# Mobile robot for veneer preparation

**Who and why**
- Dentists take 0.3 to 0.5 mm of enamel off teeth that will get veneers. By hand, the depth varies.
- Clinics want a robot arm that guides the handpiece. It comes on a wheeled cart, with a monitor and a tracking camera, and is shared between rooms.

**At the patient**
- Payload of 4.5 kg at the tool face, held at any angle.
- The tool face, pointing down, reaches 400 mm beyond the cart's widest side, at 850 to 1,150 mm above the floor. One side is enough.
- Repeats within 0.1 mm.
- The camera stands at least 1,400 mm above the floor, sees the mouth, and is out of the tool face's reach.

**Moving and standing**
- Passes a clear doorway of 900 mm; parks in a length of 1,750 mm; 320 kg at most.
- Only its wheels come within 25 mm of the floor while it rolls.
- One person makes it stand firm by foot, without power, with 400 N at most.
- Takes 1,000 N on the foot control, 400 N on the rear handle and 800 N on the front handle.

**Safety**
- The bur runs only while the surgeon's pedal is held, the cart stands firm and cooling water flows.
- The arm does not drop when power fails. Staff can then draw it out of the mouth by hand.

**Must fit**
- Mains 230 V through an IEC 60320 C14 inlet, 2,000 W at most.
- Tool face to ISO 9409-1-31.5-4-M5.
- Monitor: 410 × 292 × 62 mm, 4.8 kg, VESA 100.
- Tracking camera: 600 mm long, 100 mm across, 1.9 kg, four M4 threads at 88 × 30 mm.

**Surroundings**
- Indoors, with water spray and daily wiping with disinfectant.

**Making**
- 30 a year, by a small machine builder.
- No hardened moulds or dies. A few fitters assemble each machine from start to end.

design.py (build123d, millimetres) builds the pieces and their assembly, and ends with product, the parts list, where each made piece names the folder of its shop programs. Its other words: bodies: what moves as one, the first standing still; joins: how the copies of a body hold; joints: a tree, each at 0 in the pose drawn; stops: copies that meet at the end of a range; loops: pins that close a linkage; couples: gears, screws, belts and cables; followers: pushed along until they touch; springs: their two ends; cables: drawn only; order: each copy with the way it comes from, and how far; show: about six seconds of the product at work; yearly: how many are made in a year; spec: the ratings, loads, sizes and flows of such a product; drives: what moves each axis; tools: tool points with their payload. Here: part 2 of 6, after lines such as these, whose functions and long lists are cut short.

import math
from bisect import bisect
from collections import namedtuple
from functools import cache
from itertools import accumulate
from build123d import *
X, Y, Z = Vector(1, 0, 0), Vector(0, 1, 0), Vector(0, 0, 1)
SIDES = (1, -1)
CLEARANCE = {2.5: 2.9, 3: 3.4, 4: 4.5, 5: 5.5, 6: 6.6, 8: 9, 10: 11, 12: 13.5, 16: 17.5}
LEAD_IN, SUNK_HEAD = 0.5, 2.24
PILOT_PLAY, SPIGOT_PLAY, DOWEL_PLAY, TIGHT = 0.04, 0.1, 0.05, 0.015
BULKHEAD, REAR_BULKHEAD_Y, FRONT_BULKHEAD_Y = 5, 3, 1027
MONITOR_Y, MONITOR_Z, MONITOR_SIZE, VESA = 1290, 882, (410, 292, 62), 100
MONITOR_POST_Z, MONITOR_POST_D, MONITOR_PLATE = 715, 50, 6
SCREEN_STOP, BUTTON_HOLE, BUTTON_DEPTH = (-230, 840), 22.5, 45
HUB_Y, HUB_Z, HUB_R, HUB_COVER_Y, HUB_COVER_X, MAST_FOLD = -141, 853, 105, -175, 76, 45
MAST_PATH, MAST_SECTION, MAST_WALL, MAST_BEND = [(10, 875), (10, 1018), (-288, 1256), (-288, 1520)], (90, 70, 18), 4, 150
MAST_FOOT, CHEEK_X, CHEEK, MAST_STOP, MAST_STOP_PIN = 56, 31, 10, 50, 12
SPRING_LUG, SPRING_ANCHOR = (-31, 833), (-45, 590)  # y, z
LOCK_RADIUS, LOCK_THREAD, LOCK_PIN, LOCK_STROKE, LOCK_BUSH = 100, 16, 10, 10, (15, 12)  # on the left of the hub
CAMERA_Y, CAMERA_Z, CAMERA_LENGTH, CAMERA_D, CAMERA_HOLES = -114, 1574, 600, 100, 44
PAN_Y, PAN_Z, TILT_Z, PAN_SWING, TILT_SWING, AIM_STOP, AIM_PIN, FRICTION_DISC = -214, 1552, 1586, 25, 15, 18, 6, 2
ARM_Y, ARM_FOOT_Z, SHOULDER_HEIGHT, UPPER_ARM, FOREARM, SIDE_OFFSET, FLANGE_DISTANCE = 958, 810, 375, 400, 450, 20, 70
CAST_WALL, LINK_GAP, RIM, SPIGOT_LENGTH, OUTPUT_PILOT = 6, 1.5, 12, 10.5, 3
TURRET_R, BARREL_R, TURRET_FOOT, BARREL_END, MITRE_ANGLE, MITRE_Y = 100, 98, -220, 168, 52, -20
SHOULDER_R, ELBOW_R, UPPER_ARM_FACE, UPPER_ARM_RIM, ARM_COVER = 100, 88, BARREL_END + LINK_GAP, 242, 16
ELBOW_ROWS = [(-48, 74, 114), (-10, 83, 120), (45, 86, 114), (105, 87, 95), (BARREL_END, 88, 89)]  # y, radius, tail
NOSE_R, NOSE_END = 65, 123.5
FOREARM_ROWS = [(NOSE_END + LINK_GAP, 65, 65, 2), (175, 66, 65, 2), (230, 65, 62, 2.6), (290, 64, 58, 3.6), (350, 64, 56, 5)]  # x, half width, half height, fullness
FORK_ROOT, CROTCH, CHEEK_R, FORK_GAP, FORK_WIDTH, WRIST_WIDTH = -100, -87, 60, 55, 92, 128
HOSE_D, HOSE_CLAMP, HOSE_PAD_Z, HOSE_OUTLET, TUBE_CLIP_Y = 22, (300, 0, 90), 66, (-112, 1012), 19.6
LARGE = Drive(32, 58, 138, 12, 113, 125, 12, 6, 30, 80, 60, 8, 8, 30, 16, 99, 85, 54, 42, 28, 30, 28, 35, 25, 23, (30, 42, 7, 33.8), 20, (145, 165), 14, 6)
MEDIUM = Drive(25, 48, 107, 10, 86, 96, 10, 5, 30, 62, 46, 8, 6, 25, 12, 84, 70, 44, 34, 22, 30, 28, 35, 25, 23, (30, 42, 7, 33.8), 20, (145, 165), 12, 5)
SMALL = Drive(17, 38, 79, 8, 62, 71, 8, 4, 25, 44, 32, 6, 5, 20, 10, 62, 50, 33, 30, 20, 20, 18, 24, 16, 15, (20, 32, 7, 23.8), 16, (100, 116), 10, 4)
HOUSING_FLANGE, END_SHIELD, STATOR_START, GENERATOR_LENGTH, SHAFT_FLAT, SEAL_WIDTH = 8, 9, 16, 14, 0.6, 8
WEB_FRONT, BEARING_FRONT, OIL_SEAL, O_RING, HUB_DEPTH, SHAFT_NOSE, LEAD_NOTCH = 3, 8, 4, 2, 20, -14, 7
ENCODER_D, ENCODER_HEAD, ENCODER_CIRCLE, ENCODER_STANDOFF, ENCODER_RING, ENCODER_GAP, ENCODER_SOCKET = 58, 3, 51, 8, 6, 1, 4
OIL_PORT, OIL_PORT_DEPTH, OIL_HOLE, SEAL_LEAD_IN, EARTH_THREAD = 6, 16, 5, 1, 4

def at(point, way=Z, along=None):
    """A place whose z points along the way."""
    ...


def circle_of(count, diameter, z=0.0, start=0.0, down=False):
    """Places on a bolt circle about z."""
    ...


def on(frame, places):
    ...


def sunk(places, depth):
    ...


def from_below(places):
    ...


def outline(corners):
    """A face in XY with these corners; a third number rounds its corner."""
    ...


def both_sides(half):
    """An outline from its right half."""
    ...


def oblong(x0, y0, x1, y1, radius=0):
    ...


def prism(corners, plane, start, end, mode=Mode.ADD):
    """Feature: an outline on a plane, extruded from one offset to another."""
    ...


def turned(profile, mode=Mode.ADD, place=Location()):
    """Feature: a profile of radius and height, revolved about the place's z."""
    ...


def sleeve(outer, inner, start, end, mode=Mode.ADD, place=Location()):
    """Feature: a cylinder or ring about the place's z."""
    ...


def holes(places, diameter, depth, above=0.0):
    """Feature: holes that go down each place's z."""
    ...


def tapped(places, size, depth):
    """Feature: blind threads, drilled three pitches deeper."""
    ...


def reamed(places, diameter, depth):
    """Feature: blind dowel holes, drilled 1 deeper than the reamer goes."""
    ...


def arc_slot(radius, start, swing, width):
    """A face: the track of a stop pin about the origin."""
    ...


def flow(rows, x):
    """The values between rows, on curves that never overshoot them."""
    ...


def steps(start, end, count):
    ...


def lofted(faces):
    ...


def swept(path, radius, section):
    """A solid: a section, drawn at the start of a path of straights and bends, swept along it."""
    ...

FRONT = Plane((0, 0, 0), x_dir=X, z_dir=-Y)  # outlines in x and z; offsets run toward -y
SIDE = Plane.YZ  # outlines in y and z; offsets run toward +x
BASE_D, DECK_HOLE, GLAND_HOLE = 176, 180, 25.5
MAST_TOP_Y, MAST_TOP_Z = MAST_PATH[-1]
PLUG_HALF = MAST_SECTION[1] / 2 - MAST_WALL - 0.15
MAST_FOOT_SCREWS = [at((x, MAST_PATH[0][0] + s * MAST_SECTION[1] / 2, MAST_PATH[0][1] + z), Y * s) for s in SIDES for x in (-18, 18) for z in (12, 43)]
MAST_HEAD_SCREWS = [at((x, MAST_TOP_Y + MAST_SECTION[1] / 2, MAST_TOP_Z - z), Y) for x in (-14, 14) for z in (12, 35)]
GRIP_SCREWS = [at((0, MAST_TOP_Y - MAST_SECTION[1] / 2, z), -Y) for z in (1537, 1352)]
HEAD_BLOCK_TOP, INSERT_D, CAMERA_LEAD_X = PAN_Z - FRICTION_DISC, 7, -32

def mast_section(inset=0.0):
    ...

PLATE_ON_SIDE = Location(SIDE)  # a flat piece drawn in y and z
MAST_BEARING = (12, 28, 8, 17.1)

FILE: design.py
MAST_LOCK = at((-CHEEK_X - CHEEK, HUB_Y + LOCK_RADIUS, HUB_Z), -X)
MAST_SENSOR = at((-MAST_FOOT / 2 - 1, HUB_Y + 76, HUB_Z + 9), -X)  # at the foot's upper edge, which leaves it 3 degrees from upright


def make_mast_foot():
    """Drawn in y and z about the hub. It plugs the mast, and carries the hub's bearings and the lock's bush."""
    y, z = MAST_PATH[0][0] - HUB_Y, MAST_PATH[0][1] - HUB_Z
    lug, half = (SPRING_LUG[0] - HUB_Y, SPRING_LUG[1] - HUB_Z), MAST_FOOT / 2
    with BuildPart() as foot:
        prism([(-26, -26, 25), (80, -26, 30), (lug[0] - 10, lug[1] - 14, 10), (lug[0] + 14, lug[1] - 14, 10), (y + PLUG_HALF, z - 16, 10), (y + PLUG_HALF, z + 55, 3),
               (y - PLUG_HALF, z + 55, 3), (y - PLUG_HALF, z - 9, 8.5), (64, z - 9, 30), (30, 26, 30), (-26, 26, 25)], Plane.XY, -half, half)
        holes([at((0, 0, s * half), Z * s) for s in SIDES], MAST_BEARING[1] - TIGHT, MAST_BEARING[2])
        holes([at((0, 0, half))], 22, MAST_FOOT)
        holes([at((*lug, half))], 8, MAST_FOOT)
        holes([at((MAST_STOP, 0, half))], MAST_STOP_PIN, MAST_FOOT)
        reamed([at((LOCK_RADIUS, 0, -half), -Z)], *LOCK_BUSH)
        prism(oblong(lug[0] - 30, -6.5, 220, 6.5, 6.5), Plane((0, 0, 0), x_dir=X, z_dir=Y), -50, lug[1] + 12, Mode.SUBTRACT)
        tapped([PLATE_ON_SIDE.inverse() * Pos(0, -HUB_Y, -HUB_Z) * p for p in sunk(MAST_FOOT_SCREWS, MAST_WALL + 0.15)], 6, 14)
    return foot.part


def make_bearing_spacer():
    with BuildPart() as spacer:
        sleeve(16, 12.2, 0, MAST_FOOT - 2 * MAST_BEARING[2])
    return spacer.part


def make_hub_washer():
    with BuildPart() as washer:
        sleeve(16, 12.2, 0, CHEEK_X - MAST_FOOT / 2)
    return washer.part


def make_spring_spacer():
    """Two keep the gas spring's lower eye in the middle of its pin."""
    with BuildPart() as spacer:
        sleeve(12, 8.2, 0, CHEEK_X - 6)
    return spacer.part


HEAD_BLOCK_X, PAN_SHELF = 22, 13.3
HEAD_CAP_SCREW = at((0, MAST_TOP_Y - 31, 1589), -Y)


def make_head_block():
    """It plugs the top of the mast; the camera pans on its shelf."""
    with BuildPart() as block:
        prism([(MAST_TOP_Y - PLUG_HALF, MAST_TOP_Z - 45, 3), (MAST_TOP_Y + PLUG_HALF, MAST_TOP_Z - 45, 3), (MAST_TOP_Y + PLUG_HALF, HEAD_BLOCK_TOP - PAN_SHELF, 6.5), (PAN_Y + 16, HEAD_BLOCK_TOP - PAN_SHELF, 3),
               (PAN_Y + 16, HEAD_BLOCK_TOP), (MAST_TOP_Y, HEAD_BLOCK_TOP, 6.5), (MAST_TOP_Y, 1600, 6), (MAST_TOP_Y - PLUG_HALF, 1600, 3)], SIDE, -HEAD_BLOCK_X, HEAD_BLOCK_X)
        holes([at((0, PAN_Y, HEAD_BLOCK_TOP))], 10.1, PAN_SHELF)
        prism(Pos(0, PAN_Y) * arc_slot(AIM_STOP, 270 - PAN_SWING, 2 * PAN_SWING, AIM_PIN + 0.2), Plane.XY, HEAD_BLOCK_TOP - 5, HEAD_BLOCK_TOP, Mode.SUBTRACT)
        tapped(sunk(MAST_HEAD_SCREWS, MAST_WALL + 0.15), 6, 14)
        tapped([*sunk(GRIP_SCREWS[:1], MAST_WALL + 0.15), *sunk([HEAD_CAP_SCREW], 0.15)], 5, 12)
    return block.part


def make_head_cap():
    wide, deep, corner = MAST_SECTION
    def dome(inset):
        with BuildPart() as body:
            prism(Pos(0, MAST_TOP_Y) * mast_section(inset), Plane.XY, MAST_TOP_Z + 0.5 - inset, 1618 - inset)
            fillet(body.edges().group_by(Axis.Z)[-1], corner - 1 - inset)
        return body.part
    with BuildPart() as cap:
        add(dome(0))
        add(dome(MAST_WALL), mode=Mode.SUBTRACT)
        prism(oblong(-HEAD_BLOCK_X - 0.5, MAST_TOP_Z, HEAD_BLOCK_X + 0.5, HEAD_BLOCK_TOP + 0.5), FRONT, -MAST_TOP_Y - 40, -MAST_TOP_Y - 25, Mode.SUBTRACT)
        turned([(0, 1), (20, 1), (20, 14, 5), (0, 14)], place=HEAD_CAP_SCREW)
        holes([at((CAMERA_LEAD_X, MAST_TOP_Y + deep / 2, CAMERA_Z), Y)], 10, 20)
        holes([HEAD_CAP_SCREW * Pos(0, 0, 14)], 9.5, 8)
        holes([HEAD_CAP_SCREW * Pos(0, 0, 14), GRIP_SCREWS[0]], CLEARANCE[5], 16)
    return cap.part


GRIP_D, GRIP_Y, GRIP_SEAT = 24, -378, 8


def make_loop_grip():
    face = MAST_TOP_Y - MAST_SECTION[1] / 2
    top, bottom = (p.position.Z for p in GRIP_SCREWS)
    line = [(0, face + 10, top), (0, GRIP_Y, top), (0, GRIP_Y, bottom + 56), (0, face + 20, bottom - 28)]
    with BuildPart() as grip:
        add(swept(line, 22, at(line[0], Y) * Face(Wire.make_circle(GRIP_D / 2))))
        prism(oblong(-30, 1250, 30, 1600), FRONT, -face - 60, -face, Mode.SUBTRACT)
        holes([p * Pos(0, 0, GRIP_SEAT) * Rot(180, 0, 0) for p in GRIP_SCREWS], 9.5, 70)
        holes([p * Pos(0, 0, GRIP_SEAT) for p in GRIP_SCREWS], CLEARANCE[5], GRIP_SEAT)
    return grip.part


PAN_BLOCK_X, EAR, LINING_R = 18, 10, 25
TILT_PLACE = at((PAN_BLOCK_X, PAN_Y, TILT_Z), X)
CAMERA_BACK = CAMERA_Y - CAMERA_D / 2 + 4
CAMERA_SCREWS = [at((x, CAMERA_BACK - 10, CAMERA_Z + z), -Y) for x in (-CAMERA_HOLES, CAMERA_HOLES) for z in (-15, 15)]


def make_pan_block():
    with BuildPart() as block:
        prism([(PAN_Y - 26, PAN_Z), (PAN_Y + 26, PAN_Z), (PAN_Y + 26, TILT_Z + 26, 25), (PAN_Y - 26, TILT_Z + 26, 25)], SIDE, -PAN_BLOCK_X, PAN_BLOCK_X)
        tapped([at((0, PAN_Y, PAN_Z), -Z)], 8, 15)
        holes([at((0, PAN_Y - AIM_STOP, PAN_Z), -Z), TILT_PLACE * Pos(0, AIM_STOP, 0)], AIM_PIN, 14)
        holes([TILT_PLACE], 8, 2 * PAN_BLOCK_X)
    return block.part


def make_camera_clamp():
    """A plate on the camera's back, with the ear that tilts."""
    ear = PAN_BLOCK_X + FRICTION_DISC
    with BuildPart() as clamp:
        prism(oblong(-CAMERA_HOLES - 10, CAMERA_Z - 24, CAMERA_HOLES + 10, CAMERA_Z + 38, 10), FRONT, -CAMERA_BACK, -CAMERA_BACK + 10)
        prism([(CAMERA_BACK - 10, TILT_Z - 26), (CAMERA_BACK - 10, TILT_Z + 26), (PAN_Y - 26, TILT_Z + 26, 22), (PAN_Y - 26, TILT_Z - 26, 22)], SIDE, ear, ear + EAR)
        holes([TILT_PLACE * Pos(0, 0, FRICTION_DISC + EAR)], 8.2, EAR)
        prism(Pos(PAN_Y, TILT_Z) * arc_slot(AIM_STOP, 90 - TILT_SWING, 2 * TILT_SWING, AIM_PIN + 0.2), SIDE, ear, ear + EAR, Mode.SUBTRACT)
        holes(CAMERA_SCREWS, CLEARANCE[4], 10)
    return clamp.part


def make_friction_disc():
    with BuildPart() as disc:
        sleeve(28, 10.4, 0, FRICTION_DISC)
    return disc.part


def make_tilt_lining():
    """Bonded to the pan block. Under the knob's 650 N it holds about 6 N m; the camera's weight asks 2."""
    with BuildPart() as lining:
        sleeve(2 * LINING_R, 24, 0, FRICTION_DISC)
        holes([Pos(0, AIM_STOP, FRICTION_DISC)], AIM_PIN + 0.4, FRICTION_DISC)
    return lining.part


def make_camera():
    """Bought: a stereo infrared tracker, which looks toward the arm."""
    half, radius = CAMERA_LENGTH / 2, CAMERA_D / 2
    with BuildPart() as camera:
        turned([(0, -half), (radius - 4, 3 - half, 16), (radius, 45 - half, 60), (radius, half - 45, 60), (radius - 4, half - 3, 16), (0, half)], place=at((0, CAMERA_Y, CAMERA_Z), X))
        prism(oblong(-70, CAMERA_Z - 40, 70, CAMERA_Z + 45), FRONT, -CAMERA_BACK, -CAMERA_BACK + 10, Mode.SUBTRACT)
        prism(oblong(-CAMERA_HOLES - 10, CAMERA_Z - 26, CAMERA_HOLES + 10, CAMERA_Z + 26, 8), FRONT, -CAMERA_BACK - 15, -CAMERA_BACK)
        holes([at((x, CAMERA_Y + radius, CAMERA_Z), Y) for x in (-235, 235)], 60, 14)  # lenses
        for s in SIDES:  # the seams of its end caps, and its vents
            sleeve(CAMERA_D + 2, CAMERA_D - 4, half - 28, half - 26.5, Mode.SUBTRACT, at((0, CAMERA_Y, CAMERA_Z), X * s))
            for x in (82, 92, 102):
                prism(oblong(s * x - 2, CAMERA_Z - 4, s * x + 2, CAMERA_Z + 24, 2), FRONT, -CAMERA_Y + radius - 10, -CAMERA_Y + radius + 1, Mode.SUBTRACT)
        holes(sunk(CAMERA_SCREWS, 10), 4, 9)
    return camera.part


MONITOR_BACK = MONITOR_Y - MONITOR_SIZE[2]
VESA_SCREWS = [at((x, MONITOR_BACK - MONITOR_PLATE, MONITOR_Z + z), -Y) for x in (-VESA / 2, VESA / 2) for z in (-VESA / 2, VESA / 2)]  # VESA 100


def make_monitor():
    """Bought: a touch monitor, whose screen looks forward."""
    wide, high, deep = MONITOR_SIZE
    with BuildPart() as monitor:
        add(Solid.make_loft([FRONT.offset(-MONITOR_Y + back).from_local_coords(outline(oblong(side - wide / 2, MONITOR_Z - high / 2 + top / 2, wide / 2 - side, MONITOR_Z + high / 2 - top, 12)).outer_wire())
                             for back, side, top in ((0, 0, 0), (20, 0, 0), (deep, 46, 42))], ruled=True))
        prism(oblong(16 - wide / 2, MONITOR_Z - high / 2 + 30, wide / 2 - 16, MONITOR_Z + high / 2 - 16), FRONT, -MONITOR_Y, -MONITOR_Y + 1, Mode.SUBTRACT)
        prism(oblong(-95, 700, 95, MONITOR_Z - 72, 5), FRONT, -MONITOR_Y + 24, -MONITOR_BACK + 1, Mode.SUBTRACT)
        holes(sunk(VESA_SCREWS, MONITOR_PLATE), 4, 9)
    return monitor.part


POST_BOLTS, POST_BORE = circle_of(4, 34, start=45), 16
MONITOR_POST = at((0, FRONT_BULKHEAD_Y + BULKHEAD, MONITOR_POST_Z), Y)
MONITOR_POST_LENGTH = MONITOR_BACK - MONITOR_PLATE - FRONT_BULKHEAD_Y - BULKHEAD


def make_monitor_post():
    radius = MONITOR_POST_D / 2
    with BuildPart() as post:
        turned([(POST_BORE / 2, 0), (radius - LEAD_IN, 0), (radius, LEAD_IN), (radius, MONITOR_POST_LENGTH - LEAD_IN), (radius - LEAD_IN, MONITOR_POST_LENGTH), (POST_BORE / 2, MONITOR_POST_LENGTH)])
        tapped([*on(Rot(180, 0, 0), POST_BOLTS), *on(Pos(0, 0, MONITOR_POST_LENGTH), POST_BOLTS)], 6, 14)
    return post.part


STOP_LEAD = (12, 775)  # where the leads of stop button and pump pass the plate

# The irrigation hangs outside the covers, over the floor, on the back of the monitor plate's wing
PUMP, FLOW_SENSOR, HOLDER = (at((x, MONITOR_BACK - MONITOR_PLATE, 770), -Y) for x in (-225, -140, -312))
WING_FLANGE, PUMP_SIZE, PUMP_HEAD, FLOW_SENSOR_SIZE = 4, (60, 56, 50), (54, 24), (24, 30, 22)
PUMP_HOLES, FLOW_SENSOR_HOLES, HOLDER_HOLES = ([Pos(x, y, WING_FLANGE) for x in xs for y in ys] for xs, ys in (((-37, 37), (-20, 20)), ((-18, 18), (0,)), ((0,), (-22, 22))))
WING_SCREWS = [*on(PUMP, PUMP_HOLES), *on(FLOW_SENSOR, FLOW_SENSOR_HOLES), *on(HOLDER, HOLDER_HOLES)]
BOTTLE_D, BOTTLE_HEIGHT, CUP_HEIGHT, CUP_WALL = 68, 245, 100, 3
BOTTLE = at((0, -170, 44), Y)  # its foot, on the holder


def coolant_pump():
    """Bought: a sealed case, and a head whose lid lifts to load the tube."""
    (wide, high, deep), (head, thick) = PUMP_SIZE, PUMP_HEAD
    with BuildPart() as pump:
        prism(oblong(-wide / 2 - 14, -high / 2, wide / 2 + 14, high / 2, 5), Plane.XY, 0, WING_FLANGE)
        prism(oblong(-wide / 2, -high / 2, wide / 2, high / 2, 5), Plane.XY, 0, deep)
        prism(both_sides([(head / 2, -head / 2, 24), (head / 2, head / 2, 6)]), Plane.XY, deep, deep + thick)
        prism(oblong(-head, 8, head, 9), Plane.XY, deep + thick - 2, deep + thick, Mode.SUBTRACT)
        holes(PUMP_HOLES, CLEARANCE[4], WING_FLANGE)
    return pump.part


def flow_sensor():
    """Bought. The tube is pressed into its slot."""
    wide, high, deep = FLOW_SENSOR_SIZE
    with BuildPart() as sensor:
        prism(oblong(-wide / 2 - 12, -high / 2, wide / 2 + 12, high / 2, 4), Plane.XY, 0, WING_FLANGE)
        prism(oblong(-wide / 2, -high / 2, wide / 2, high / 2, 2), Plane.XY, 0, deep)
        prism(oblong(-wide, -2, wide, 2), Plane.XY, deep - 6, deep, Mode.SUBTRACT)
        holes(FLOW_SENSOR_HOLES, CLEARANCE[4], WING_FLANGE)
    return sensor.part


def make_bottle_holder():
    """A cup on a ribbed spine, with a slot that shows the level and a drain in its floor."""
    bore, foot, reach = BOTTLE_D + 2, BOTTLE.position.Y, BOTTLE.position.Z
    with BuildPart() as holder:
        prism(oblong(-18, foot - CUP_WALL, 18, 32, 5), Plane.XY, 0, WING_FLANGE)
        prism(oblong(-18, foot - CUP_WALL, 18, foot + CUP_HEIGHT, 5), Plane.XY, 0, 14)
        for s in SIDES:
            prism([(foot + CUP_HEIGHT - 10, 0), (26, 0), (26, WING_FLANGE + 2), (foot + CUP_HEIGHT - 10, 9)], SIDE, s * 16 - 2, s * 16 + 2)
        sleeve(bore + 2 * CUP_WALL, 0, -CUP_WALL, CUP_HEIGHT, place=BOTTLE)
        sleeve(bore, 0, 0, CUP_HEIGHT + 1, Mode.SUBTRACT, BOTTLE)
        holes([BOTTLE], 20, CUP_WALL)
        prism(oblong(foot + 8, reach - 8, foot + CUP_HEIGHT - 15, reach + 8, 7), SIDE, -bore, 0, Mode.SUBTRACT)
        holes(HOLDER_HOLES, CLEARANCE[4], WING_FLANGE)
    return holder.part


def water_bottle():
    with BuildPart() as bottle:
        turned([(0, 0), (BOTTLE_D / 2, 0, 5), (BOTTLE_D / 2, 205, 20), (17, 228), (17, BOTTLE_HEIGHT, 2), (0, BOTTLE_HEIGHT)])
        turned([(0, 1.5), (BOTTLE_D / 2 - 1.5, 1.5, 4), (BOTTLE_D / 2 - 1.5, 204, 19), (2, 236), (2, BOTTLE_HEIGHT), (0, BOTTLE_HEIGHT)], Mode.SUBTRACT)
    return bottle.part


def make_monitor_plate():
    """Its wing holds a stop button beside the screen, and the irrigation, below the upper arm's sweep."""
    x, z = SCREEN_STOP
    stem = [(30, MONITOR_POST_Z - 30, 20), (30, MONITOR_Z - 90, 30), (62, MONITOR_Z - 62, 10)]
    tip, low, high = HOLDER.position.X - 20, HOLDER.position.Z - 34, HOLDER.position.Z + 36
    wing = [(-62, MONITOR_Z + 62, 10), (-62, z + 40, 15), (x - 20, z + 20, 18), (x - 28, high, 15), (tip, high, 10), (tip, low, 10), (-30, low, 15)]
    with BuildPart() as plate:
        prism([*stem, (62, MONITOR_Z + 62, 10), *wing, (-30, MONITOR_POST_Z - 30, 20)], Plane.XY, 0, MONITOR_PLATE)
        holes([Pos(p.position.X, p.position.Z, MONITOR_PLATE) for p in WING_SCREWS], 4, MONITOR_PLATE)
        holes([at((p.position.X, p.position.Z, MONITOR_PLATE)) for p in VESA_SCREWS], CLEARANCE[4], MONITOR_PLATE)
        holes(on(Pos(0, MONITOR_POST_Z, MONITOR_PLATE), POST_BOLTS), CLEARANCE[6], MONITOR_PLATE)
        holes([Pos(0, MONITOR_POST_Z, MONITOR_PLATE), Pos(*STOP_LEAD, MONITOR_PLATE)], POST_BORE, MONITOR_PLATE)
        holes([Pos(x, z, MONITOR_PLATE)], BUTTON_HOLE, MONITOR_PLATE)
    return plate.part


# ---------------------------------------------------------------- joint drives

TURRET_DRIVE = at((0, 0, TURRET_FOOT - SPIGOT_LENGTH + OUTPUT_PILOT))  # in the turret's frame
SHOULDER_DRIVE = at((0, UPPER_ARM_FACE - SPIGOT_LENGTH + OUTPUT_PILOT, 0), Y)  # in the turret's and the upper arm's
ELBOW_DRIVE = at((0, 192, 0), Y)  # in the elbow's
ROLL_DRIVE = at((150, 0, 0), X)  # in the forearm's


def seat_z(d):
    """Where the drive's flange lies on its link."""
    return -d.length - HOUSING_FLANGE


def housing_end(d):
    return -d.length - STATOR_START - d.stator_length - 4


def brake_end(d):
    return housing_end(d) - END_SHIELD - d.brake


def bearing_places(d):
    return [Pos(0, 0, -d.length - BEARING_FRONT - d.bearing[2]), Pos(0, 0, housing_end(d) + 3 - d.bearing[2])]


def case_bolts(d):
    return circle_of(d.bolts, d.circle, -d.length + d.flange_t, 180 / d.bolts)


def output_bolts(d):
    return circle_of(d.out_bolts, d.out_circle, d.floor, 180 / d.out_bolts)


def brake_bolts(d):
    return circle_of(4, (d.housing + d.stator) / 2, brake_end(d), 45, down=True)


def encoder_bolts(d):
    return circle_of(3, ENCODER_CIRCLE, brake_end(d), 90, down=True)


def encoder_face(d):
    return brake_end(d) - ENCODER_STANDOFF


def encoder_socket(d):
    """The mouth of the socket on the encoder's back."""
    return Vector(-d.tube / 2 - 7, 0, encoder_face(d) - ENCODER_HEAD - ENCODER_SOCKET)


def output_dowel(d):
    """It clocks the link on the output, between two screws, and stands as far in each."""
    return Pos(d.out_circle / 2, 0, 0)


def dowel_reach(d):
    return d.dowel + 1


def shaft_seal(d):
    """Bore and outside of the seal between the reducer's oil and the motor."""
    return d.shaft, d.bearing[1] - 2


def hub_seal(d):
    """Bore and outside of the seal between the oil and the cable tube."""
    return d.land, d.land + 7


def o_ring_bore(d):
    return d.stator + 6


def pilot_groove(d):
    """Floor diameter, start and end of the groove for the O-ring between the motor housing and its link."""
    return d.housing + 1 - 1.5 * O_RING, seat_z(d) - 2.5 - 1.35 * O_RING, seat_z(d) - 2.5


def output_ring(d):
    """Bore and cord of the O-ring in the output's face, outside its screws."""
    return {LARGE: (72, 1.5), MEDIUM: (55, 1.5), SMALL: (39, 1)}[d]


def earth_point(d):
    """The earth screw of the link on a drive's output, opposite the dowel."""
    return Pos(-d.out_circle / 2, 0, d.floor)


def lead_notch(d):
    """The winding's lead leaves along the axis by this notch, within the drive's own diameter."""
    return oblong(-d.housing / 2 - 2 * LEAD_NOTCH, -LEAD_NOTCH / 2, 5 - d.stator / 2, LEAD_NOTCH / 2, LEAD_NOTCH / 2)


def keyed_bore(diameter, start, end):
    """Feature: a bore with the flat that drives it; retaining compound fills its play."""
    sleeve(diameter + PILOT_PLAY, 0, start, end, Mode.SUBTRACT)
    flat = diameter / 2 - SHAFT_FLAT + 0.02
    prism(oblong(flat, -diameter / 3, flat + 1, diameter / 3), Plane.XY, start, end)


def reducer_case(d):
    """Bought: circular spline and outer ring of the crossed-roller bearing. Four holes let the oil in to the teeth."""
    with BuildPart() as case:
        turned([(d.output / 2 + 0.3, -4), (d.body / 2, -4), (d.body / 2, d.flange_t - d.length), (d.flange / 2, d.flange_t - d.length), (d.flange / 2, -d.length),
                (d.stator / 2, -d.length), (d.stator / 2, -d.length - 2.5), (d.output / 2 + 0.3, -d.length - 2.5)])
        sleeve(o_ring_bore(d) + 2.7 * O_RING, o_ring_bore(d), -d.length, 0.75 * O_RING - d.length, Mode.SUBTRACT)
        holes(case_bolts(d), CLEARANCE[d.bolt], d.flange_t)
        holes([Rot(0, 0, turn) * at((d.body / 2, 0, d.flange_t + OIL_HOLE - d.length), X) for turn in range(0, 360, 90)], OIL_HOLE, d.body / 2)
    return case.part


def reducer_output(d):
    """Bought: flexspline cup and output flange, whose hub takes the cable tube and a seal."""
    bore, rim, seal, room = d.tube / 2 + 0.03, d.output / 2 - 0.02, hub_seal(d)[1] / 2, d.land / 2 + 0.5
    ring, cord = output_ring(d)
    with BuildPart() as output:
        turned([(bore, 0), (rim - LEAD_IN, 0), (rim, -LEAD_IN), (rim, 1 - d.length), (rim - 1.5, 1 - d.length), (rim - 1.5, -HUB_DEPTH), (seal + LEAD_IN, -HUB_DEPTH), (seal, LEAD_IN - HUB_DEPTH),
                (seal, OIL_SEAL - HUB_DEPTH), (room, OIL_SEAL - HUB_DEPTH), (room, SHAFT_NOSE + 1), (bore, SHAFT_NOSE + 1)])
        holes(sunk(output_bolts(d), d.floor), d.out_bolt, d.out_length - d.floor + 2)
        holes([output_dowel(d)], d.dowel, dowel_reach(d))
        sleeve(ring + 2.7 * cord, ring, -0.75 * cord, 0, Mode.SUBTRACT)
    return output.part


def wave_generator(d):
    with BuildPart() as generator:
        sleeve(d.output - 3.6, 0, 2 - d.length, GENERATOR_LENGTH - d.length)
        keyed_bore(d.shaft, 2 - d.length, GENERATOR_LENGTH - d.length)
    return generator.part


def motor_housing(d, grooved=True):
    """It centres the reducer, the oil seal, the front bearing, the stator and the end shield, and is centred in its link."""
    face, end, seat, seal = -d.length, housing_end(d), (d.bearing[1] + PILOT_PLAY) / 2, shaft_seal(d)[1] / 2
    pilot, bore = (d.housing + 1 - SPIGOT_PLAY) / 2, d.stator / 2 + 0.02
    front, lip, rear = face - WEB_FRONT, face - BEARING_FRONT, bearing_places(d)[0].position.Z
    with BuildPart() as housing:
        turned([(seal + LEAD_IN, front), (bore, front), (bore, face - LEAD_IN), (bore + LEAD_IN, face), (d.flange / 2 - LEAD_IN, face), (d.flange / 2, face - LEAD_IN), (d.flange / 2, seat_z(d)),
                (pilot, seat_z(d)), (pilot, seat_z(d) - 8), (d.housing / 2, seat_z(d) - 9), (d.housing / 2, end + LEAD_IN), (d.housing / 2 - LEAD_IN, end), (bore + LEAD_IN, end), (bore, end + LEAD_IN),
                (bore, face - STATOR_START), (bore - 2, face - STATOR_START), (bore - 2, rear), (seat + LEAD_IN, rear), (seat, rear + LEAD_IN), (seat, lip), (seat - 2.5, lip),
                (seat - 2.5, front - OIL_SEAL), (seal, front - OIL_SEAL), (seal, front - LEAD_IN)])
        if grooved:
            sleeve(d.flange, *pilot_groove(d), Mode.SUBTRACT)
        holes(sunk(case_bolts(d), d.flange_t), CLEARANCE[d.bolt], HOUSING_FLANGE)
        tapped(sunk(brake_bolts(d), d.brake + END_SHIELD), 3, 8)
    return housing.part


def end_shield(d):
    """It carries the brake and the rear bearing, which is bonded in while a wave washer preloads it."""
    end, seat, spigot = housing_end(d), (d.bearing[1] + PILOT_PLAY) / 2, (d.stator + PILOT_PLAY - SPIGOT_PLAY) / 2
    floor = end + 3 - d.bearing[2] - 0.6
    with BuildPart() as shield:
        turned([(seat - 3, end - END_SHIELD), (d.housing / 2 - LEAD_IN, end - END_SHIELD), (d.housing / 2, end - END_SHIELD + LEAD_IN), (d.housing / 2, end), (spigot, end), (spigot, end + 3 - LEAD_IN),
                (spigot - LEAD_IN, end + 3), (seat + LEAD_IN, end + 3), (seat, end + 3 - LEAD_IN), (seat, floor), (seat - 3, floor)])
        holes(sunk(brake_bolts(d), d.brake), CLEARANCE[3], END_SHIELD)
        prism(lead_notch(d), Plane.XY, end - END_SHIELD, end + 3, Mode.SUBTRACT)
    return shield.part


def rotor_span(d):
    top = -d.length - STATOR_START - (d.stator_length - d.rotor_length) / 2
    return top - d.rotor_length, top


def shaft_flats(d):
    """From each end of the journal inward: under the wave generator, and under the brake's hub."""
    return (GENERATOR_LENGTH - d.length, 1.5 - d.length), (encoder_face(d) + ENCODER_GAP + ENCODER_RING, housing_end(d) - END_SHIELD - 1.5)


def rotor_shaft(d, stock=0.0):
    """Its front is hardened and ground for the two oil seals; the encoder's ring stops on its rear shoulder."""
    (top, front_flat), (bottom, rear_flat) = shaft_flats(d)
    front, rear, tail = bearing_places(d)[0].position.Z, housing_end(d) + 3, bottom - ENCODER_RING
    bore, land, journal, shoulder, seat, collar = d.shaft_bore / 2, d.land / 2, d.shaft / 2, d.bearing[3] / 2 - 0.15, d.rotor_seat / 2 - 0.02, rotor_span(d)[0]
    with BuildPart() as shaft:
        turned([(bore, SHAFT_NOSE), (land - 0.4, SHAFT_NOSE), (land + stock, SHAFT_NOSE - 1), (land + stock, top), (journal - LEAD_IN, top), (journal + stock, top - LEAD_IN - stock), (journal + stock, front),
                (shoulder, front), (shoulder, front - 2), (seat, front - 3), (seat, collar), (seat + 1.5, collar), (seat + 1.5, collar - 3), (shoulder, collar - 3), (shoulder, rear), (journal, rear),
                (journal, bottom + 0.3), (journal - 0.3, bottom), (land, bottom), (land, tail + 0.3), (land - 0.3, tail), (bore, tail)])
        for start, end in ((front_flat, top), (bottom, rear_flat)):
            prism(oblong(journal - SHAFT_FLAT, -10, journal + 1, 10), Plane.XY, start, end, Mode.SUBTRACT)
    return shaft.part


def stator(d):
    """Bought: the stack and its end windings."""
    top, (low, high) = -d.length - STATOR_START, rotor_span(d)
    outer, inner = d.stator / 2, d.stator_bore / 2
    with BuildPart() as part:
        turned([(inner + 2, top), (outer, top), (outer, top - d.stator_length), (inner + 2, top - d.stator_length), (inner + 2, low), (inner, low), (inner, high), (inner + 2, high)])
    return part.part


def plain_ring(outer, inner, start, end):
    with BuildPart() as ring:
        sleeve(outer, inner, start, end)
    return ring.part


def rotor(d):
    return plain_ring(d.stator_bore - 1, d.rotor_seat, *rotor_span(d))


def brake_body(d):
    """Bought: spring-applied, with its coil."""
    with BuildPart() as brake:
        sleeve(d.housing, d.shaft + 10, brake_end(d), brake_end(d) + d.brake)
        sleeve(d.stator - 13, 0, brake_end(d) + d.brake - 6, brake_end(d) + d.brake - 2, Mode.SUBTRACT)
        holes(brake_bolts(d), CLEARANCE[3], d.brake)
        holes(encoder_bolts(d), 3, 8)
        prism(lead_notch(d), Plane.XY, brake_end(d), brake_end(d) + d.brake, Mode.SUBTRACT)
    return brake.part


def brake_disc(d):
    face = brake_end(d) + d.brake
    with BuildPart() as disc:
        sleeve(d.shaft + 9, 0, brake_end(d) + 2, face - 2)
        sleeve(d.stator - 14, 0, face - 5.7, face - 2.3)
        keyed_bore(d.shaft, brake_end(d) + 2, face - 2)
    return disc.part


def encoder_ring(d):
    """Bought with the head, and bonded on. Its gap may be 0.5 off; the parts between them add up to 0.45 at the worst."""
    face = encoder_face(d) + ENCODER_GAP
    return plain_ring(d.land + 14, d.land + PILOT_PLAY, face, face + ENCODER_RING)


def encoder_head(d):
    """Bought: potted, with a keyed socket on its back."""
    face, mouth = encoder_face(d), encoder_socket(d)
    with BuildPart() as head:
        sleeve(ENCODER_D, d.tube + 3, face - ENCODER_HEAD, face)
        prism(oblong(mouth.X - 4, -6, mouth.X + 4, 6, 1), Plane.XY, mouth.Z, face - ENCODER_HEAD)
        holes(sunk(encoder_bolts(d), -ENCODER_STANDOFF - ENCODER_HEAD), CLEARANCE[3], ENCODER_HEAD)
        prism(lead_notch(d), Plane.XY, face - ENCODER_HEAD, face, Mode.SUBTRACT)
    return head.part


def tube_end(d):
    return encoder_face(d) - ENCODER_HEAD - 1


def cable_tube(d):
    """It turns with the output, and keeps the cables off the rotor shaft. Both mouths are flared, so that they don't chafe."""
    outer, inner, end, flare = d.tube / 2, d.tube / 2 - 1, tube_end(d), 0.6
    with BuildPart() as tube:
        turned([(inner + flare, end), (outer, end), (outer, 0), (inner + flare, 0), (inner, -2 * flare), (inner, end + 2 * flare)])
    return tube.part


def lip_seal(sizes, width):
    """Its open side, which faces what it keeps in, is z = 0."""
    inner, outer, unit = sizes[0] / 2, sizes[1] / 2, width / 8
    with BuildPart() as seal:
        turned([(outer, 0), (outer, width), (inner + unit, width), (inner, 3 * unit), (inner, 2 * unit), (inner + 2.5 * unit, 2 * unit), (inner + 3 * unit, 6 * unit), (outer - 2 * unit, 6 * unit), (outer - 2 * unit, 0)])
    return seal.part


def o_ring(bore, cord=O_RING):
    with BuildPart() as ring:
        Torus((bore + cord) / 2, cord / 2)
    return ring.part


def make_motor_housing_32():
    return motor_housing(LARGE)


def make_motor_housing_25():
    return motor_housing(MEDIUM)


def make_motor_housing_17():
    return motor_housing(SMALL)


def make_end_shield_32():
    return end_shield(LARGE)


def make_end_shield_25():
    return end_shield(MEDIUM)


def make_end_shield_17():
    return end_shield(SMALL)


def make_rotor_shaft_32():
    return rotor_shaft(LARGE)


def make_rotor_shaft_25():
    return rotor_shaft(MEDIUM)


def make_rotor_shaft_17():
    return rotor_shaft(SMALL)


def make_cable_tube_32():
    return cable_tube(LARGE)


def make_cable_tube_25():
    return cable_tube(MEDIUM)


def make_cable_tube_17():
    return cable_tube(SMALL)

# ---------------------------------------------------------------- links of the arm

# Most inside fillets of the castings aren't drawn: a note on their drawings asks for 3 mm wherever a corner stays as cast

def drive_seat(d, place, mouth):
    """Feature: the pilot bore, flange seat, threads and seal bore that take a drive; mouth is the link's end, along the drive's z."""
    pilot, seal, seat = (d.housing + 1) / 2, d.seal[1] / 2, seat_z(d)
    turned([(0, seat - d.wall - 2), (pilot, seat - d.wall - 2), (pilot, seat - SEAL_LEAD_IN), (pilot + SEAL_LEAD_IN, seat), (d.flange / 2 + 2, seat), (d.flange / 2 + 2, seat + 3), (0, seat + 3)], Mode.SUBTRACT, place)
    turned([(0, mouth - SEAL_WIDTH - 1), (seal, mouth - SEAL_WIDTH - 1), (seal, mouth - LEAD_IN), (seal + LEAD_IN, mouth), (0, mouth)], Mode.SUBTRACT, place)
    holes(on(place, sunk(case_bolts(d), d.flange_t + HOUSING_FLANGE)), d.bolt, d.wall + 2)


def recess_d(d):
    """Room for the reducer, where it reaches into the link that it turns."""
    return d.flange + 5 if d is SMALL else d.body + 4


def output_seat(d, place, spigot_end):
    """Feature: the recess, pilot, dowel hole and screw holes by which a link sits on a drive's output, and the thread for its earth screw."""
    pilot, clear = d.output / 2, recess_d(d) / 2
    turned([(0, 0), (pilot, 0), (pilot, LEAD_IN - OUTPUT_PILOT), (pilot + LEAD_IN, -OUTPUT_PILOT), *([(clear, -OUTPUT_PILOT), (clear, spigot_end)] if spigot_end < -OUTPUT_PILOT - 1 else []),
            (0, min(spigot_end, -OUTPUT_PILOT))], Mode.SUBTRACT, place)
    holes(on(place, output_bolts(d)), CLEARANCE[d.out_bolt], d.floor, 0)
    reamed(from_below([place * output_dowel(d)]), d.dowel + DOWEL_PLAY, dowel_reach(d) + 0.5)
    holes([place * Pos(0, 0, d.floor)], d.tube + 2, d.floor)
    holes([place * earth_point(d)], EARTH_THREAD, d.floor)


def spigot(d, place, face):
    """Feature: the boss on which the joint's seal runs."""
    radius, end = d.seal[0] / 2, face - SPIGOT_LENGTH
    turned([(0, end), (radius - LEAD_IN, end), (radius, end + LEAD_IN), (radius, face + 1), (0, face + 1)], place=place)


BASE_FLANGE, BASE_FLANGE_T, BASE_CIRCLE, BASE_FLAT = 250, 16, 224, 102
BASE_BOLTS = circle_of(4, BASE_CIRCLE, BASE_FLANGE_T, 45)
BASE_DOWELS, DOWEL_SEAT, DOWEL_PROUD = circle_of(2, BASE_CIRCLE), 14, 10  # both holes of a pin are blind, so that it can't walk out
BASE_DRIVE = Pos(0, 0, SHOULDER_HEIGHT) * TURRET_DRIVE
# Each oil room has two ports. The base's are drain and level; the others lie above and below, and their rooms are filled by measure and dipped through the upper one.
BASE_PORTS = [at((0, -BASE_D / 2, BASE_DRIVE.position.Z + z), -Y) for z in (seat_z(LARGE) + 4, -10)]
TURRET_PORTS = [at((0, 128, s * BARREL_R), Z * s) for s in SIDES]
ELBOW_PORTS = [at((x, y, s * radius), Z * s) for x, y, radius in ((0, 147, flow(ELBOW_ROWS, 147)[0]), (110, SIDE_OFFSET, NOSE_R)) for s in SIDES]
BASE_EARTH = BASE_DRIVE * at((0, -60, seat_z(LARGE) - LARGE.wall), -Z)


def make_arm_base():
    """It stands inside the cart, on the arm plate. Its screws lie outside the turret, so the arm is bolted on, and lifted off, as one."""
    top, seat = SHOULDER_HEIGHT + TURRET_FOOT - LINK_GAP, BASE_DRIVE.position.Z + seat_z(LARGE)
    with BuildPart() as base:
        turned([(75, 0), (BASE_FLANGE / 2 - 1, 0), (BASE_FLANGE / 2, 1), (BASE_FLANGE / 2, BASE_FLANGE_T), (BASE_D / 2, BASE_FLANGE_T), (BASE_D / 2, top - 1), (BASE_D / 2 - 1, top), (75, top),
                (75, seat), (40, seat), (40, seat - LARGE.wall), (75, seat - LARGE.wall)])
        drive_seat(LARGE, BASE_DRIVE, top - BASE_DRIVE.position.Z)
        holes(BASE_PORTS, OIL_PORT, OIL_PORT_DEPTH)
        tapped([BASE_EARTH], EARTH_THREAD, 8)
        holes(BASE_BOLTS, CLEARANCE[12], BASE_FLANGE_T)
        holes(from_below(BASE_DOWELS), 8 + DOWEL_PLAY, DOWEL_PROUD + 1)
        prism(oblong(-BASE_FLANGE, BASE_FLAT, BASE_FLANGE, BASE_FLANGE), Plane.XY, 0, BASE_FLANGE_T, Mode.SUBTRACT)  # it clears the front cover
    return base.part


MITRE = Plane((0, MITRE_Y, 0), x_dir=X, z_dir=(0, -math.sin(math.radians(MITRE_ANGLE)), math.cos(math.radians(MITRE_ANGLE))))  # the turret cover's seat
TURRET_COVER_SCREWS = [Location(MITRE) * Pos(x, y, 0) for x, y in ((0, -108), (72, 58), (-72, 58))]
TURRET_OPENING = (-94, 104, 66)
TURRET_COVER_ROWS = [(0, -129, 124, 99), (20, -105, 109, 96), (40, -76, 88, 84), (56, -46, 58, 60), (64, -18, 28, 30)]  # height, lower end, upper end, half width
POCKET_LIP_Z, POCKET_MOUTH = 22, 32  # height and direction of the lip at which each upper screw's pocket opens through the steep flank


def egg(low, high, half, waist=0.0):
    """A face along y: two half ellipses that meet at the waist."""
    return Face(Wire([Pos(0, waist) * Edge.make_ellipse(half, abs(end - waist), start_angle=start, end_angle=start + 180) for end, start in ((high, 0), (low, 180))]))


def turret_outside():
    with BuildPart() as body:
        sleeve(2 * TURRET_R, 0, TURRET_FOOT, 45)
        sleeve(2 * BARREL_R, 0, -45, BARREL_END, place=at((0, 0, 0), Y))
        split(bisect_by=MITRE, keep=Keep.BOTTOM)
    return body.part


def turret_room():
    """The casting's hollow, with its two openings."""
    seat, along = SHOULDER_DRIVE.position.Y + seat_z(LARGE), at((0, 0, 0), Y)
    with BuildPart() as room:
        turned([(0, TURRET_DRIVE.position.Z + LARGE.floor), (TURRET_R - CAST_WALL, TURRET_DRIVE.position.Z + LARGE.floor, 6), (TURRET_R - CAST_WALL, 40), (0, 40)])
        turned([(0, -40), (BARREL_R - CAST_WALL, -40), (BARREL_R - CAST_WALL, seat - LARGE.wall, 4), (0, seat - LARGE.wall)], place=along)
        sleeve(2 * BARREL_R, 0, seat - LARGE.wall, seat + 10, Mode.SUBTRACT, along)
        split(bisect_by=MITRE.offset(-RIM), keep=Keep.BOTTOM)
        prism(egg(*TURRET_OPENING), MITRE, -RIM - 4, 3)
        mouth = LARGE.seal[1] / 2 - 5
        turned([(0, 60), (LARGE.housing / 2 - 2, 60), (LARGE.housing / 2 - 2, seat + 2), (BARREL_R - CAST_WALL, seat + 2, 6), (BARREL_R - CAST_WALL, BARREL_END - 30, 10), (mouth, BARREL_END - 14), (mouth, BARREL_END + 3), (0, BARREL_END + 3)], place=along)
    return room.part


def make_turret():
    with BuildPart() as turret:
        add(turret_outside())
        spigot(LARGE, TURRET_DRIVE, SPIGOT_LENGTH - OUTPUT_PILOT)
        add(turret_room(), mode=Mode.SUBTRACT)
        drive_seat(LARGE, SHOULDER_DRIVE, BARREL_END - SHOULDER_DRIVE.position.Y)
        output_seat(LARGE, TURRET_DRIVE, -OUTPUT_PILOT)
        holes(TURRET_COVER_SCREWS, 5, RIM)
        holes(TURRET_PORTS, OIL_PORT, OIL_PORT_DEPTH, 1)
    return turret.part


COVER_SEAT, COVER_POCKET, GASKET, GASKET_GAP, GASKET_WASHER = 5, 13, 1.5, 1, 10  # a washer in each hole of a gasket stops its squeeze at a third


def dome_cover(shape, screws, more=()):
    """A hollow dome on XY, with pockets for its screws."""
    with BuildPart() as room:
        add(shape(3.5))
        holes([p * Pos(0, 0, 80) for p in screws], 19, 90)
        for pocket in more:
            add(pocket(3), mode=Mode.SUBTRACT)
    with BuildPart() as cover:
        add(shape(0))
        add(room.part, mode=Mode.SUBTRACT)
        holes([p * Pos(0, 0, 80) for p in screws], COVER_POCKET, 80 - COVER_SEAT)
        holes([p * Pos(0, 0, 80) for p in screws], CLEARANCE[5], 80)
        for pocket in more:
            add(pocket(0), mode=Mode.SUBTRACT)
    return cover.part


def make_turret_cover():
    def shape(inset):
        top = TURRET_COVER_ROWS[-1][0]
        heights = [top * math.sin(k * math.pi / 18) for k in range(10)]
        return lofted([Pos(0, 0, h - inset * (0.1 + h / top)) * egg(low + 1.4 * inset, high - 1.2 * inset, half - inset, 5) for h in heights for low, high, half in [flow(TURRET_COVER_ROWS, h)]])

    def finger_recess(grow):
        return Pos(0, 84, 46 - grow) * Solid.extrude(outline(oblong(-42 - grow, -16 - grow, 42 + grow, 30, 14)), Z * 40)

    screws, half = on(Location(MITRE).inverse(), TURRET_COVER_SCREWS), COVER_POCKET / 2
    with BuildPart() as cover:
        add(dome_cover(shape, screws, [finger_recess]))
        for screw, s in zip(screws[1:], SIDES):
            prism(screw * Rot(0, 0, 90 - s * (90 - POCKET_MOUTH)) * outline(oblong(0, -half, 20, half)), Plane.XY, POCKET_LIP_Z, 60, Mode.SUBTRACT)
    return cover.part


def gasket(outer, inner, screws):
    with BuildPart() as sheet:
        prism(outer, Plane.XY, 0, GASKET)
        prism(inner, Plane.XY, 0, GASKET, Mode.SUBTRACT)
        holes([at((p.position.X, p.position.Y, GASKET)) for p in screws], GASKET_WASHER, GASKET)
    return sheet.part


def make_turret_gasket():
    return gasket(egg(*TURRET_COVER_ROWS[0][1:], 5), egg(*TURRET_OPENING), on(Location(MITRE).inverse(), TURRET_COVER_SCREWS))


ARM_PLANE = Plane((0, 0, 0), x_dir=X, z_dir=Y)  # outlines along the upper arm; offsets run along its joints
ARM_DRAFT, ARM_WAIST = 1.5, 80
ARM_COVER_SCREWS = [at((x, UPPER_ARM_RIM, s * z), Y) for x, z in ((-61, 64), (70, 78), (200, 69), (335, 70), (UPPER_ARM + 52, 55)) for s in SIDES]


def arm_outline(inset=0.0):
    """Round at shoulder and elbow, with a slight waist between."""
    near, far, lean = SHOULDER_R - inset, ELBOW_R - inset, math.radians(9)
    a, b = Vector(near * math.sin(lean), near * math.cos(lean)), Vector(UPPER_ARM - far * math.sin(lean / 2), far * math.cos(lean / 2))
    flanks = [Edge.make_spline([Vector(a.X, s * a.Y), Vector(230, s * (ARM_WAIST - inset)), Vector(b.X, s * b.Y)], [Vector(math.cos(lean), -s * math.sin(lean)), Vector(math.cos(lean / 2), s * math.sin(lean / 2))]) for s in SIDES]
    return Face(Wire([*flanks, Edge.make_three_point_arc(a, (-near, 0), (a.X, -a.Y)), Edge.make_three_point_arc(b, (UPPER_ARM + far, 0), (b.X, -b.Y))]))


def arm_loft(rows):
    return Solid.make_loft([ARM_PLANE.offset(y).from_local_coords(arm_outline(inset).outer_wire()) for y, inset in rows], ruled=True)


def upper_arm_outside(stock=0.0):
    face, draft = UPPER_ARM_FACE, math.tan(math.radians(ARM_DRAFT))
    return arm_loft([(face, 6), (face + 5, (UPPER_ARM_RIM - face - 5) * draft), (UPPER_ARM_RIM + stock, -stock * draft)])


def upper_arm_casting(stock=0.0):
    """A trough that opens away from the turret, with a hub at each end."""
    face = UPPER_ARM_FACE
    with BuildPart() as trough:
        add(arm_loft([(face + 7, CAST_WALL + 8), (face + 12, CAST_WALL + 2.5), (UPPER_ARM_RIM + 8, CAST_WALL - 0.5)]))
        for screw in ARM_COVER_SCREWS:
            x, _, z = screw.position
            lug = at((x, 0, z), Y, Vector(x - min(max(x, 0), UPPER_ARM), 0, z).normalized())
            add(lug * lofted([Pos(0, 0, y) * outline([(-r, -r, r), (4, -r), (20, -r - 14), (20, r + 14), (4, r), (-r, r, r)]) for y, r in ((face, 10), (UPPER_ARM_RIM + 9, 7.5))]), mode=Mode.SUBTRACT)
    with BuildPart() as arm:
        add(upper_arm_outside(stock))
        add(trough.part, mode=Mode.SUBTRACT)
        for place, d, radius in ((SHOULDER_DRIVE, LARGE, 46), (Pos(UPPER_ARM, 0, 0) * ELBOW_DRIVE, MEDIUM, 52)):
            floor, top = face - place.position.Y + 6, d.floor + 2 * (d is LARGE)
            turned([(0, floor), (radius + 3, floor), (radius - 3 * stock / (top - floor), top + stock), (0, top + stock)], place=place)
        for x in (135, 265):  # ribs
            prism([(x - 4, face + 6), (x + 4, face + 6), (x + 2.5, face + 26), (x - 2.5, face + 26)], Plane.XY, -ARM_WAIST + 4, ARM_WAIST - 4)
    return arm.part


HEAD_ROOM_D, HEAD_ROOM = 110, 3  # the elbow's spigot stands so far clear of the reducer's screw heads


def make_upper_arm():
    elbow = Pos(UPPER_ARM, 0, 0) * ELBOW_DRIVE
    with BuildPart() as arm:
        add(upper_arm_casting())
        spigot(LARGE, SHOULDER_DRIVE, UPPER_ARM_FACE - SHOULDER_DRIVE.position.Y)
        spigot(MEDIUM, elbow, UPPER_ARM_FACE - ELBOW_DRIVE.position.Y)
        holes([SHOULDER_DRIVE * Pos(0, 0, LARGE.floor + 5)], 80, 5)
        output_seat(LARGE, SHOULDER_DRIVE, -OUTPUT_PILOT)
        output_seat(MEDIUM, elbow, UPPER_ARM_FACE - SPIGOT_LENGTH - ELBOW_DRIVE.position.Y)
        holes([at((UPPER_ARM, UPPER_ARM_FACE - SPIGOT_LENGTH, 0), -Y)], HEAD_ROOM_D, HEAD_ROOM)
        tapped(ARM_COVER_SCREWS, 5, 12)
        tapped([at((p.position.X, UPPER_ARM_FACE, p.position.Z), -Y) for p in ARM_COVER_SCREWS[2:4]], 6, 10)  # spare threads for a hose guide
    return arm.part


ARM_COVER_EDGE, ARM_COVER_POCKET = 10, 9.5


def make_upper_arm_cover():
    screws = [at((p.position.X, -p.position.Z, ARM_COVER)) for p in ARM_COVER_SCREWS]
    with BuildPart() as cover:
        prism(arm_outline(), Plane.XY, 0, ARM_COVER)
        fillet(cover.edges().group_by(Axis.Z)[-1], ARM_COVER_EDGE)
        prism(arm_outline(22), Plane.XY, 0, ARM_COVER - 4, Mode.SUBTRACT)
        holes(screws, ARM_COVER_POCKET, ARM_COVER - 8)
        holes(screws, CLEARANCE[5], ARM_COVER)
    return cover.part


def make_upper_arm_gasket():
    return gasket(arm_outline(0.5), arm_outline(22), [Pos(p.position.X, p.position.Z) for p in ARM_COVER_SCREWS])


ELBOW_OPENING = (46, 82)
ELBOW_COVER_PLACE = at((0, ELBOW_ROWS[0][0], 0), -Y)
ELBOW_COVER_SCREWS = [ELBOW_COVER_PLACE * Pos(x, z, 0) for x, z in ((-95, 0), (26, -52), (26, 52))]
ELBOW_EARTH = ELBOW_COVER_PLACE * Pos(-72, 0, 0)
ELBOW_HOOD = (19, 104, 27, 18)  # the cover's square nose over the forearm's barrel: angle, reach, half width and height

ELBOW_ROLL_DRIVE = Pos(0, SIDE_OFFSET, 0) * ROLL_DRIVE


def elbow_section(radius, tail):
    return Rot(0, 0, 90) * egg(-radius, tail, radius - 0.01)


def elbow_loft(start, end, inset):
    return lofted([ARM_PLANE.offset(y) * elbow_section(*(v - inset for v in flow(ELBOW_ROWS, y))) for y in steps(start, end, 8)])


def elbow_outside():
    with BuildPart() as body:
        add(elbow_loft(ELBOW_ROWS[0][0], BARREL_END, 0))
        sleeve(2 * NOSE_R, 0, 0, NOSE_END, place=at((0, SIDE_OFFSET, 0), X))
    return body.part


def elbow_room():
    seat, roll_seat = ELBOW_DRIVE.position.Y + seat_z(MEDIUM), ROLL_DRIVE.position.X + seat_z(SMALL)
    with BuildPart() as room:
        add(elbow_loft(ELBOW_ROWS[0][0] + RIM, seat - MEDIUM.wall, CAST_WALL))
        prism(elbow_section(*ELBOW_OPENING), Plane(ELBOW_COVER_PLACE), -RIM - 2, 3)
        prism([(-24, -12), (7, -7, 6), (7, 7, 6), (-24, 12)], Plane(ELBOW_EARTH), -RIM, 4, Mode.SUBTRACT)  # a lug for the earth screw
        turned([(0, 100), (MEDIUM.housing / 2 - 2, 100), (MEDIUM.housing / 2 - 2, seat + 2), (78, seat + 2, 5), (78, BARREL_END + 3), (0, BARREL_END + 3)], place=at((0, 0, 0), Y))
        turned([(0, 10), (NOSE_R - 10, 10), (NOSE_R - 10, roll_seat - SMALL.wall, 4), (SMALL.housing / 2 - 2, roll_seat - SMALL.wall), (SMALL.housing / 2 - 2, roll_seat + 2), (NOSE_R - 11, roll_seat + 2, 4),
                (NOSE_R - 11, NOSE_END + 3), (0, NOSE_END + 3)], place=at((0, SIDE_OFFSET, 0), X))
    return room.part


def make_elbow_housing():
    with BuildPart() as housing:
        add(elbow_outside())
        add(elbow_room(), mode=Mode.SUBTRACT)
        drive_seat(MEDIUM, ELBOW_DRIVE, BARREL_END - ELBOW_DRIVE.position.Y)
        drive_seat(SMALL, ELBOW_ROLL_DRIVE, NOSE_END - ROLL_DRIVE.position.X)
        holes(ELBOW_COVER_SCREWS, 5, RIM + 8)
        holes([ELBOW_EARTH], EARTH_THREAD, RIM)
        holes(ELBOW_PORTS, OIL_PORT, OIL_PORT_DEPTH, 1)
    return housing.part


def make_elbow_cover():
    def shape(inset):
        _, radius, tail = ELBOW_ROWS[0]
        dome = lofted([Pos(0, 0, 20 * math.sin(t) - inset * (0.1 + math.sin(t))) * elbow_section(radius - inset - 26 * (1 - math.cos(t)) - 4 * math.sin(t), tail - inset - 26 * (1 - math.cos(t)) - 4 * math.sin(t))
                       for t in steps(0, 1.4, 6)])
        return dome if inset else dome + hood.part
    turn, reach, half, high = ELBOW_HOOD
    with BuildPart() as hood:
        prism(Rot(0, 0, turn) * outline(oblong(0, -half, reach, half, 8)), Plane.XY, 0, high)
        fillet(hood.edges().group_by(Axis.Z)[-1], 5)
        prism(Rot(0, 0, turn) * outline(oblong(ELBOW_ROWS[0][1] + 3, 3.5 - half, reach - 3.5, half - 3.5, 5)), Plane.XY, 0, high - 4, Mode.SUBTRACT)
    return dome_cover(shape, on(ELBOW_COVER_PLACE.inverse(), ELBOW_COVER_SCREWS))


def make_elbow_gasket():
    return gasket(elbow_section(*(v - 0.5 for v in ELBOW_ROWS[0][1:])), elbow_section(*ELBOW_OPENING), on(ELBOW_COVER_PLACE.inverse(), ELBOW_COVER_SCREWS))


def full_section(x, wide, high, fullness):
    """An outline across x, between an ellipse and an oblong; both halves lean in from the parting."""
    edges = []
    for s in SIDES:
        lean = high * math.tan(math.radians(ARM_DRAFT))
        turns = steps(0, math.pi, 400)
        rise = [abs(math.sin(t)) ** (2 / fullness) if 0 < k < 400 else 0 for k, t in enumerate(turns)]
        fine = [Vector(x, (wide - lean * r) * math.copysign(abs(math.cos(t)) ** (2 / fullness), math.cos(t)), s * high * r) for t, r in zip(turns, rise)]
        run = [0, *accumulate((b - a).length for a, b in zip(fine, fine[1:]))]
        spots = [(bisect(run, length) - 1, length) for length in steps(0, run[-1], 12)[1:-1]]
        points = [fine[0], *(fine[i] + (fine[i + 1] - fine[i]) * ((length - run[i]) / (run[i + 1] - run[i])) for i, length in spots), fine[-1]]
        edges.append(Edge.make_spline(points, [Vector(0, -lean, way * s * high).normalized() * (run[-1] / 12) for way in SIDES], parameters=list(range(13)), scale=False))
    return Wire(edges)


def forearm_loft(start, end, inset):
    return Solid.make_loft([full_section(x, wide - inset, high - inset, fullness) for x in steps(start, end, 10) for wide, high, fullness in [flow(FOREARM_ROWS, x)]])


FOREARM_END = FOREARM + FORK_ROOT
FORK_BOLTS = [at((FORK_ROOT, y, z), X) for y in (-14, 14) for z in (-49, 49)]  # in the fork's frame
FORK_PINS, FORK_PIN, FORK_PIN_REACH = [at((FORK_ROOT, 0, z), X, Z) for z in (-49, 49)], 6, 8
HOSE_SCREWS = [at((x, 0, HOSE_PAD_Z)) for x in (268, 322)]


def forearm_outside():
    with BuildPart() as body:
        add(forearm_loft(FOREARM_ROWS[0][0], FOREARM_END, 0))
        extrude(Pos(0, 0, HOSE_PAD_Z) * outline(oblong(240, -14, 336, 14, 10)), 12, dir=-Z, taper=-5)
    return body.part


def forearm_room():
    with BuildPart() as room:
        add(forearm_loft(ROLL_DRIVE.position.X + SMALL.floor, FOREARM_END + 3, 5.5))
        for s in SIDES:
            prism([(FOREARM_END - 50, s * 60), (FOREARM_END - 20, s * 38), (FOREARM_END + 5, s * 38), (FOREARM_END + 5, s * 60)], FRONT, -23, 23, Mode.SUBTRACT)
    return room.part


def make_forearm():
    with BuildPart() as arm:
        add(forearm_outside())
        spigot(SMALL, ROLL_DRIVE, FOREARM_ROWS[0][0] - ROLL_DRIVE.position.X)
        add(forearm_room(), mode=Mode.SUBTRACT)
        output_seat(SMALL, ROLL_DRIVE, FOREARM_ROWS[0][0] - SPIGOT_LENGTH - ROLL_DRIVE.position.X)
        tapped(on(Pos(FOREARM, 0, 0), FORK_BOLTS), 5, 14)
        reamed(on(Pos(FOREARM, 0, 0), FORK_PINS), FORK_PIN, FORK_PIN_REACH)
        tapped(HOSE_SCREWS, 4, 7)
    return arm.part
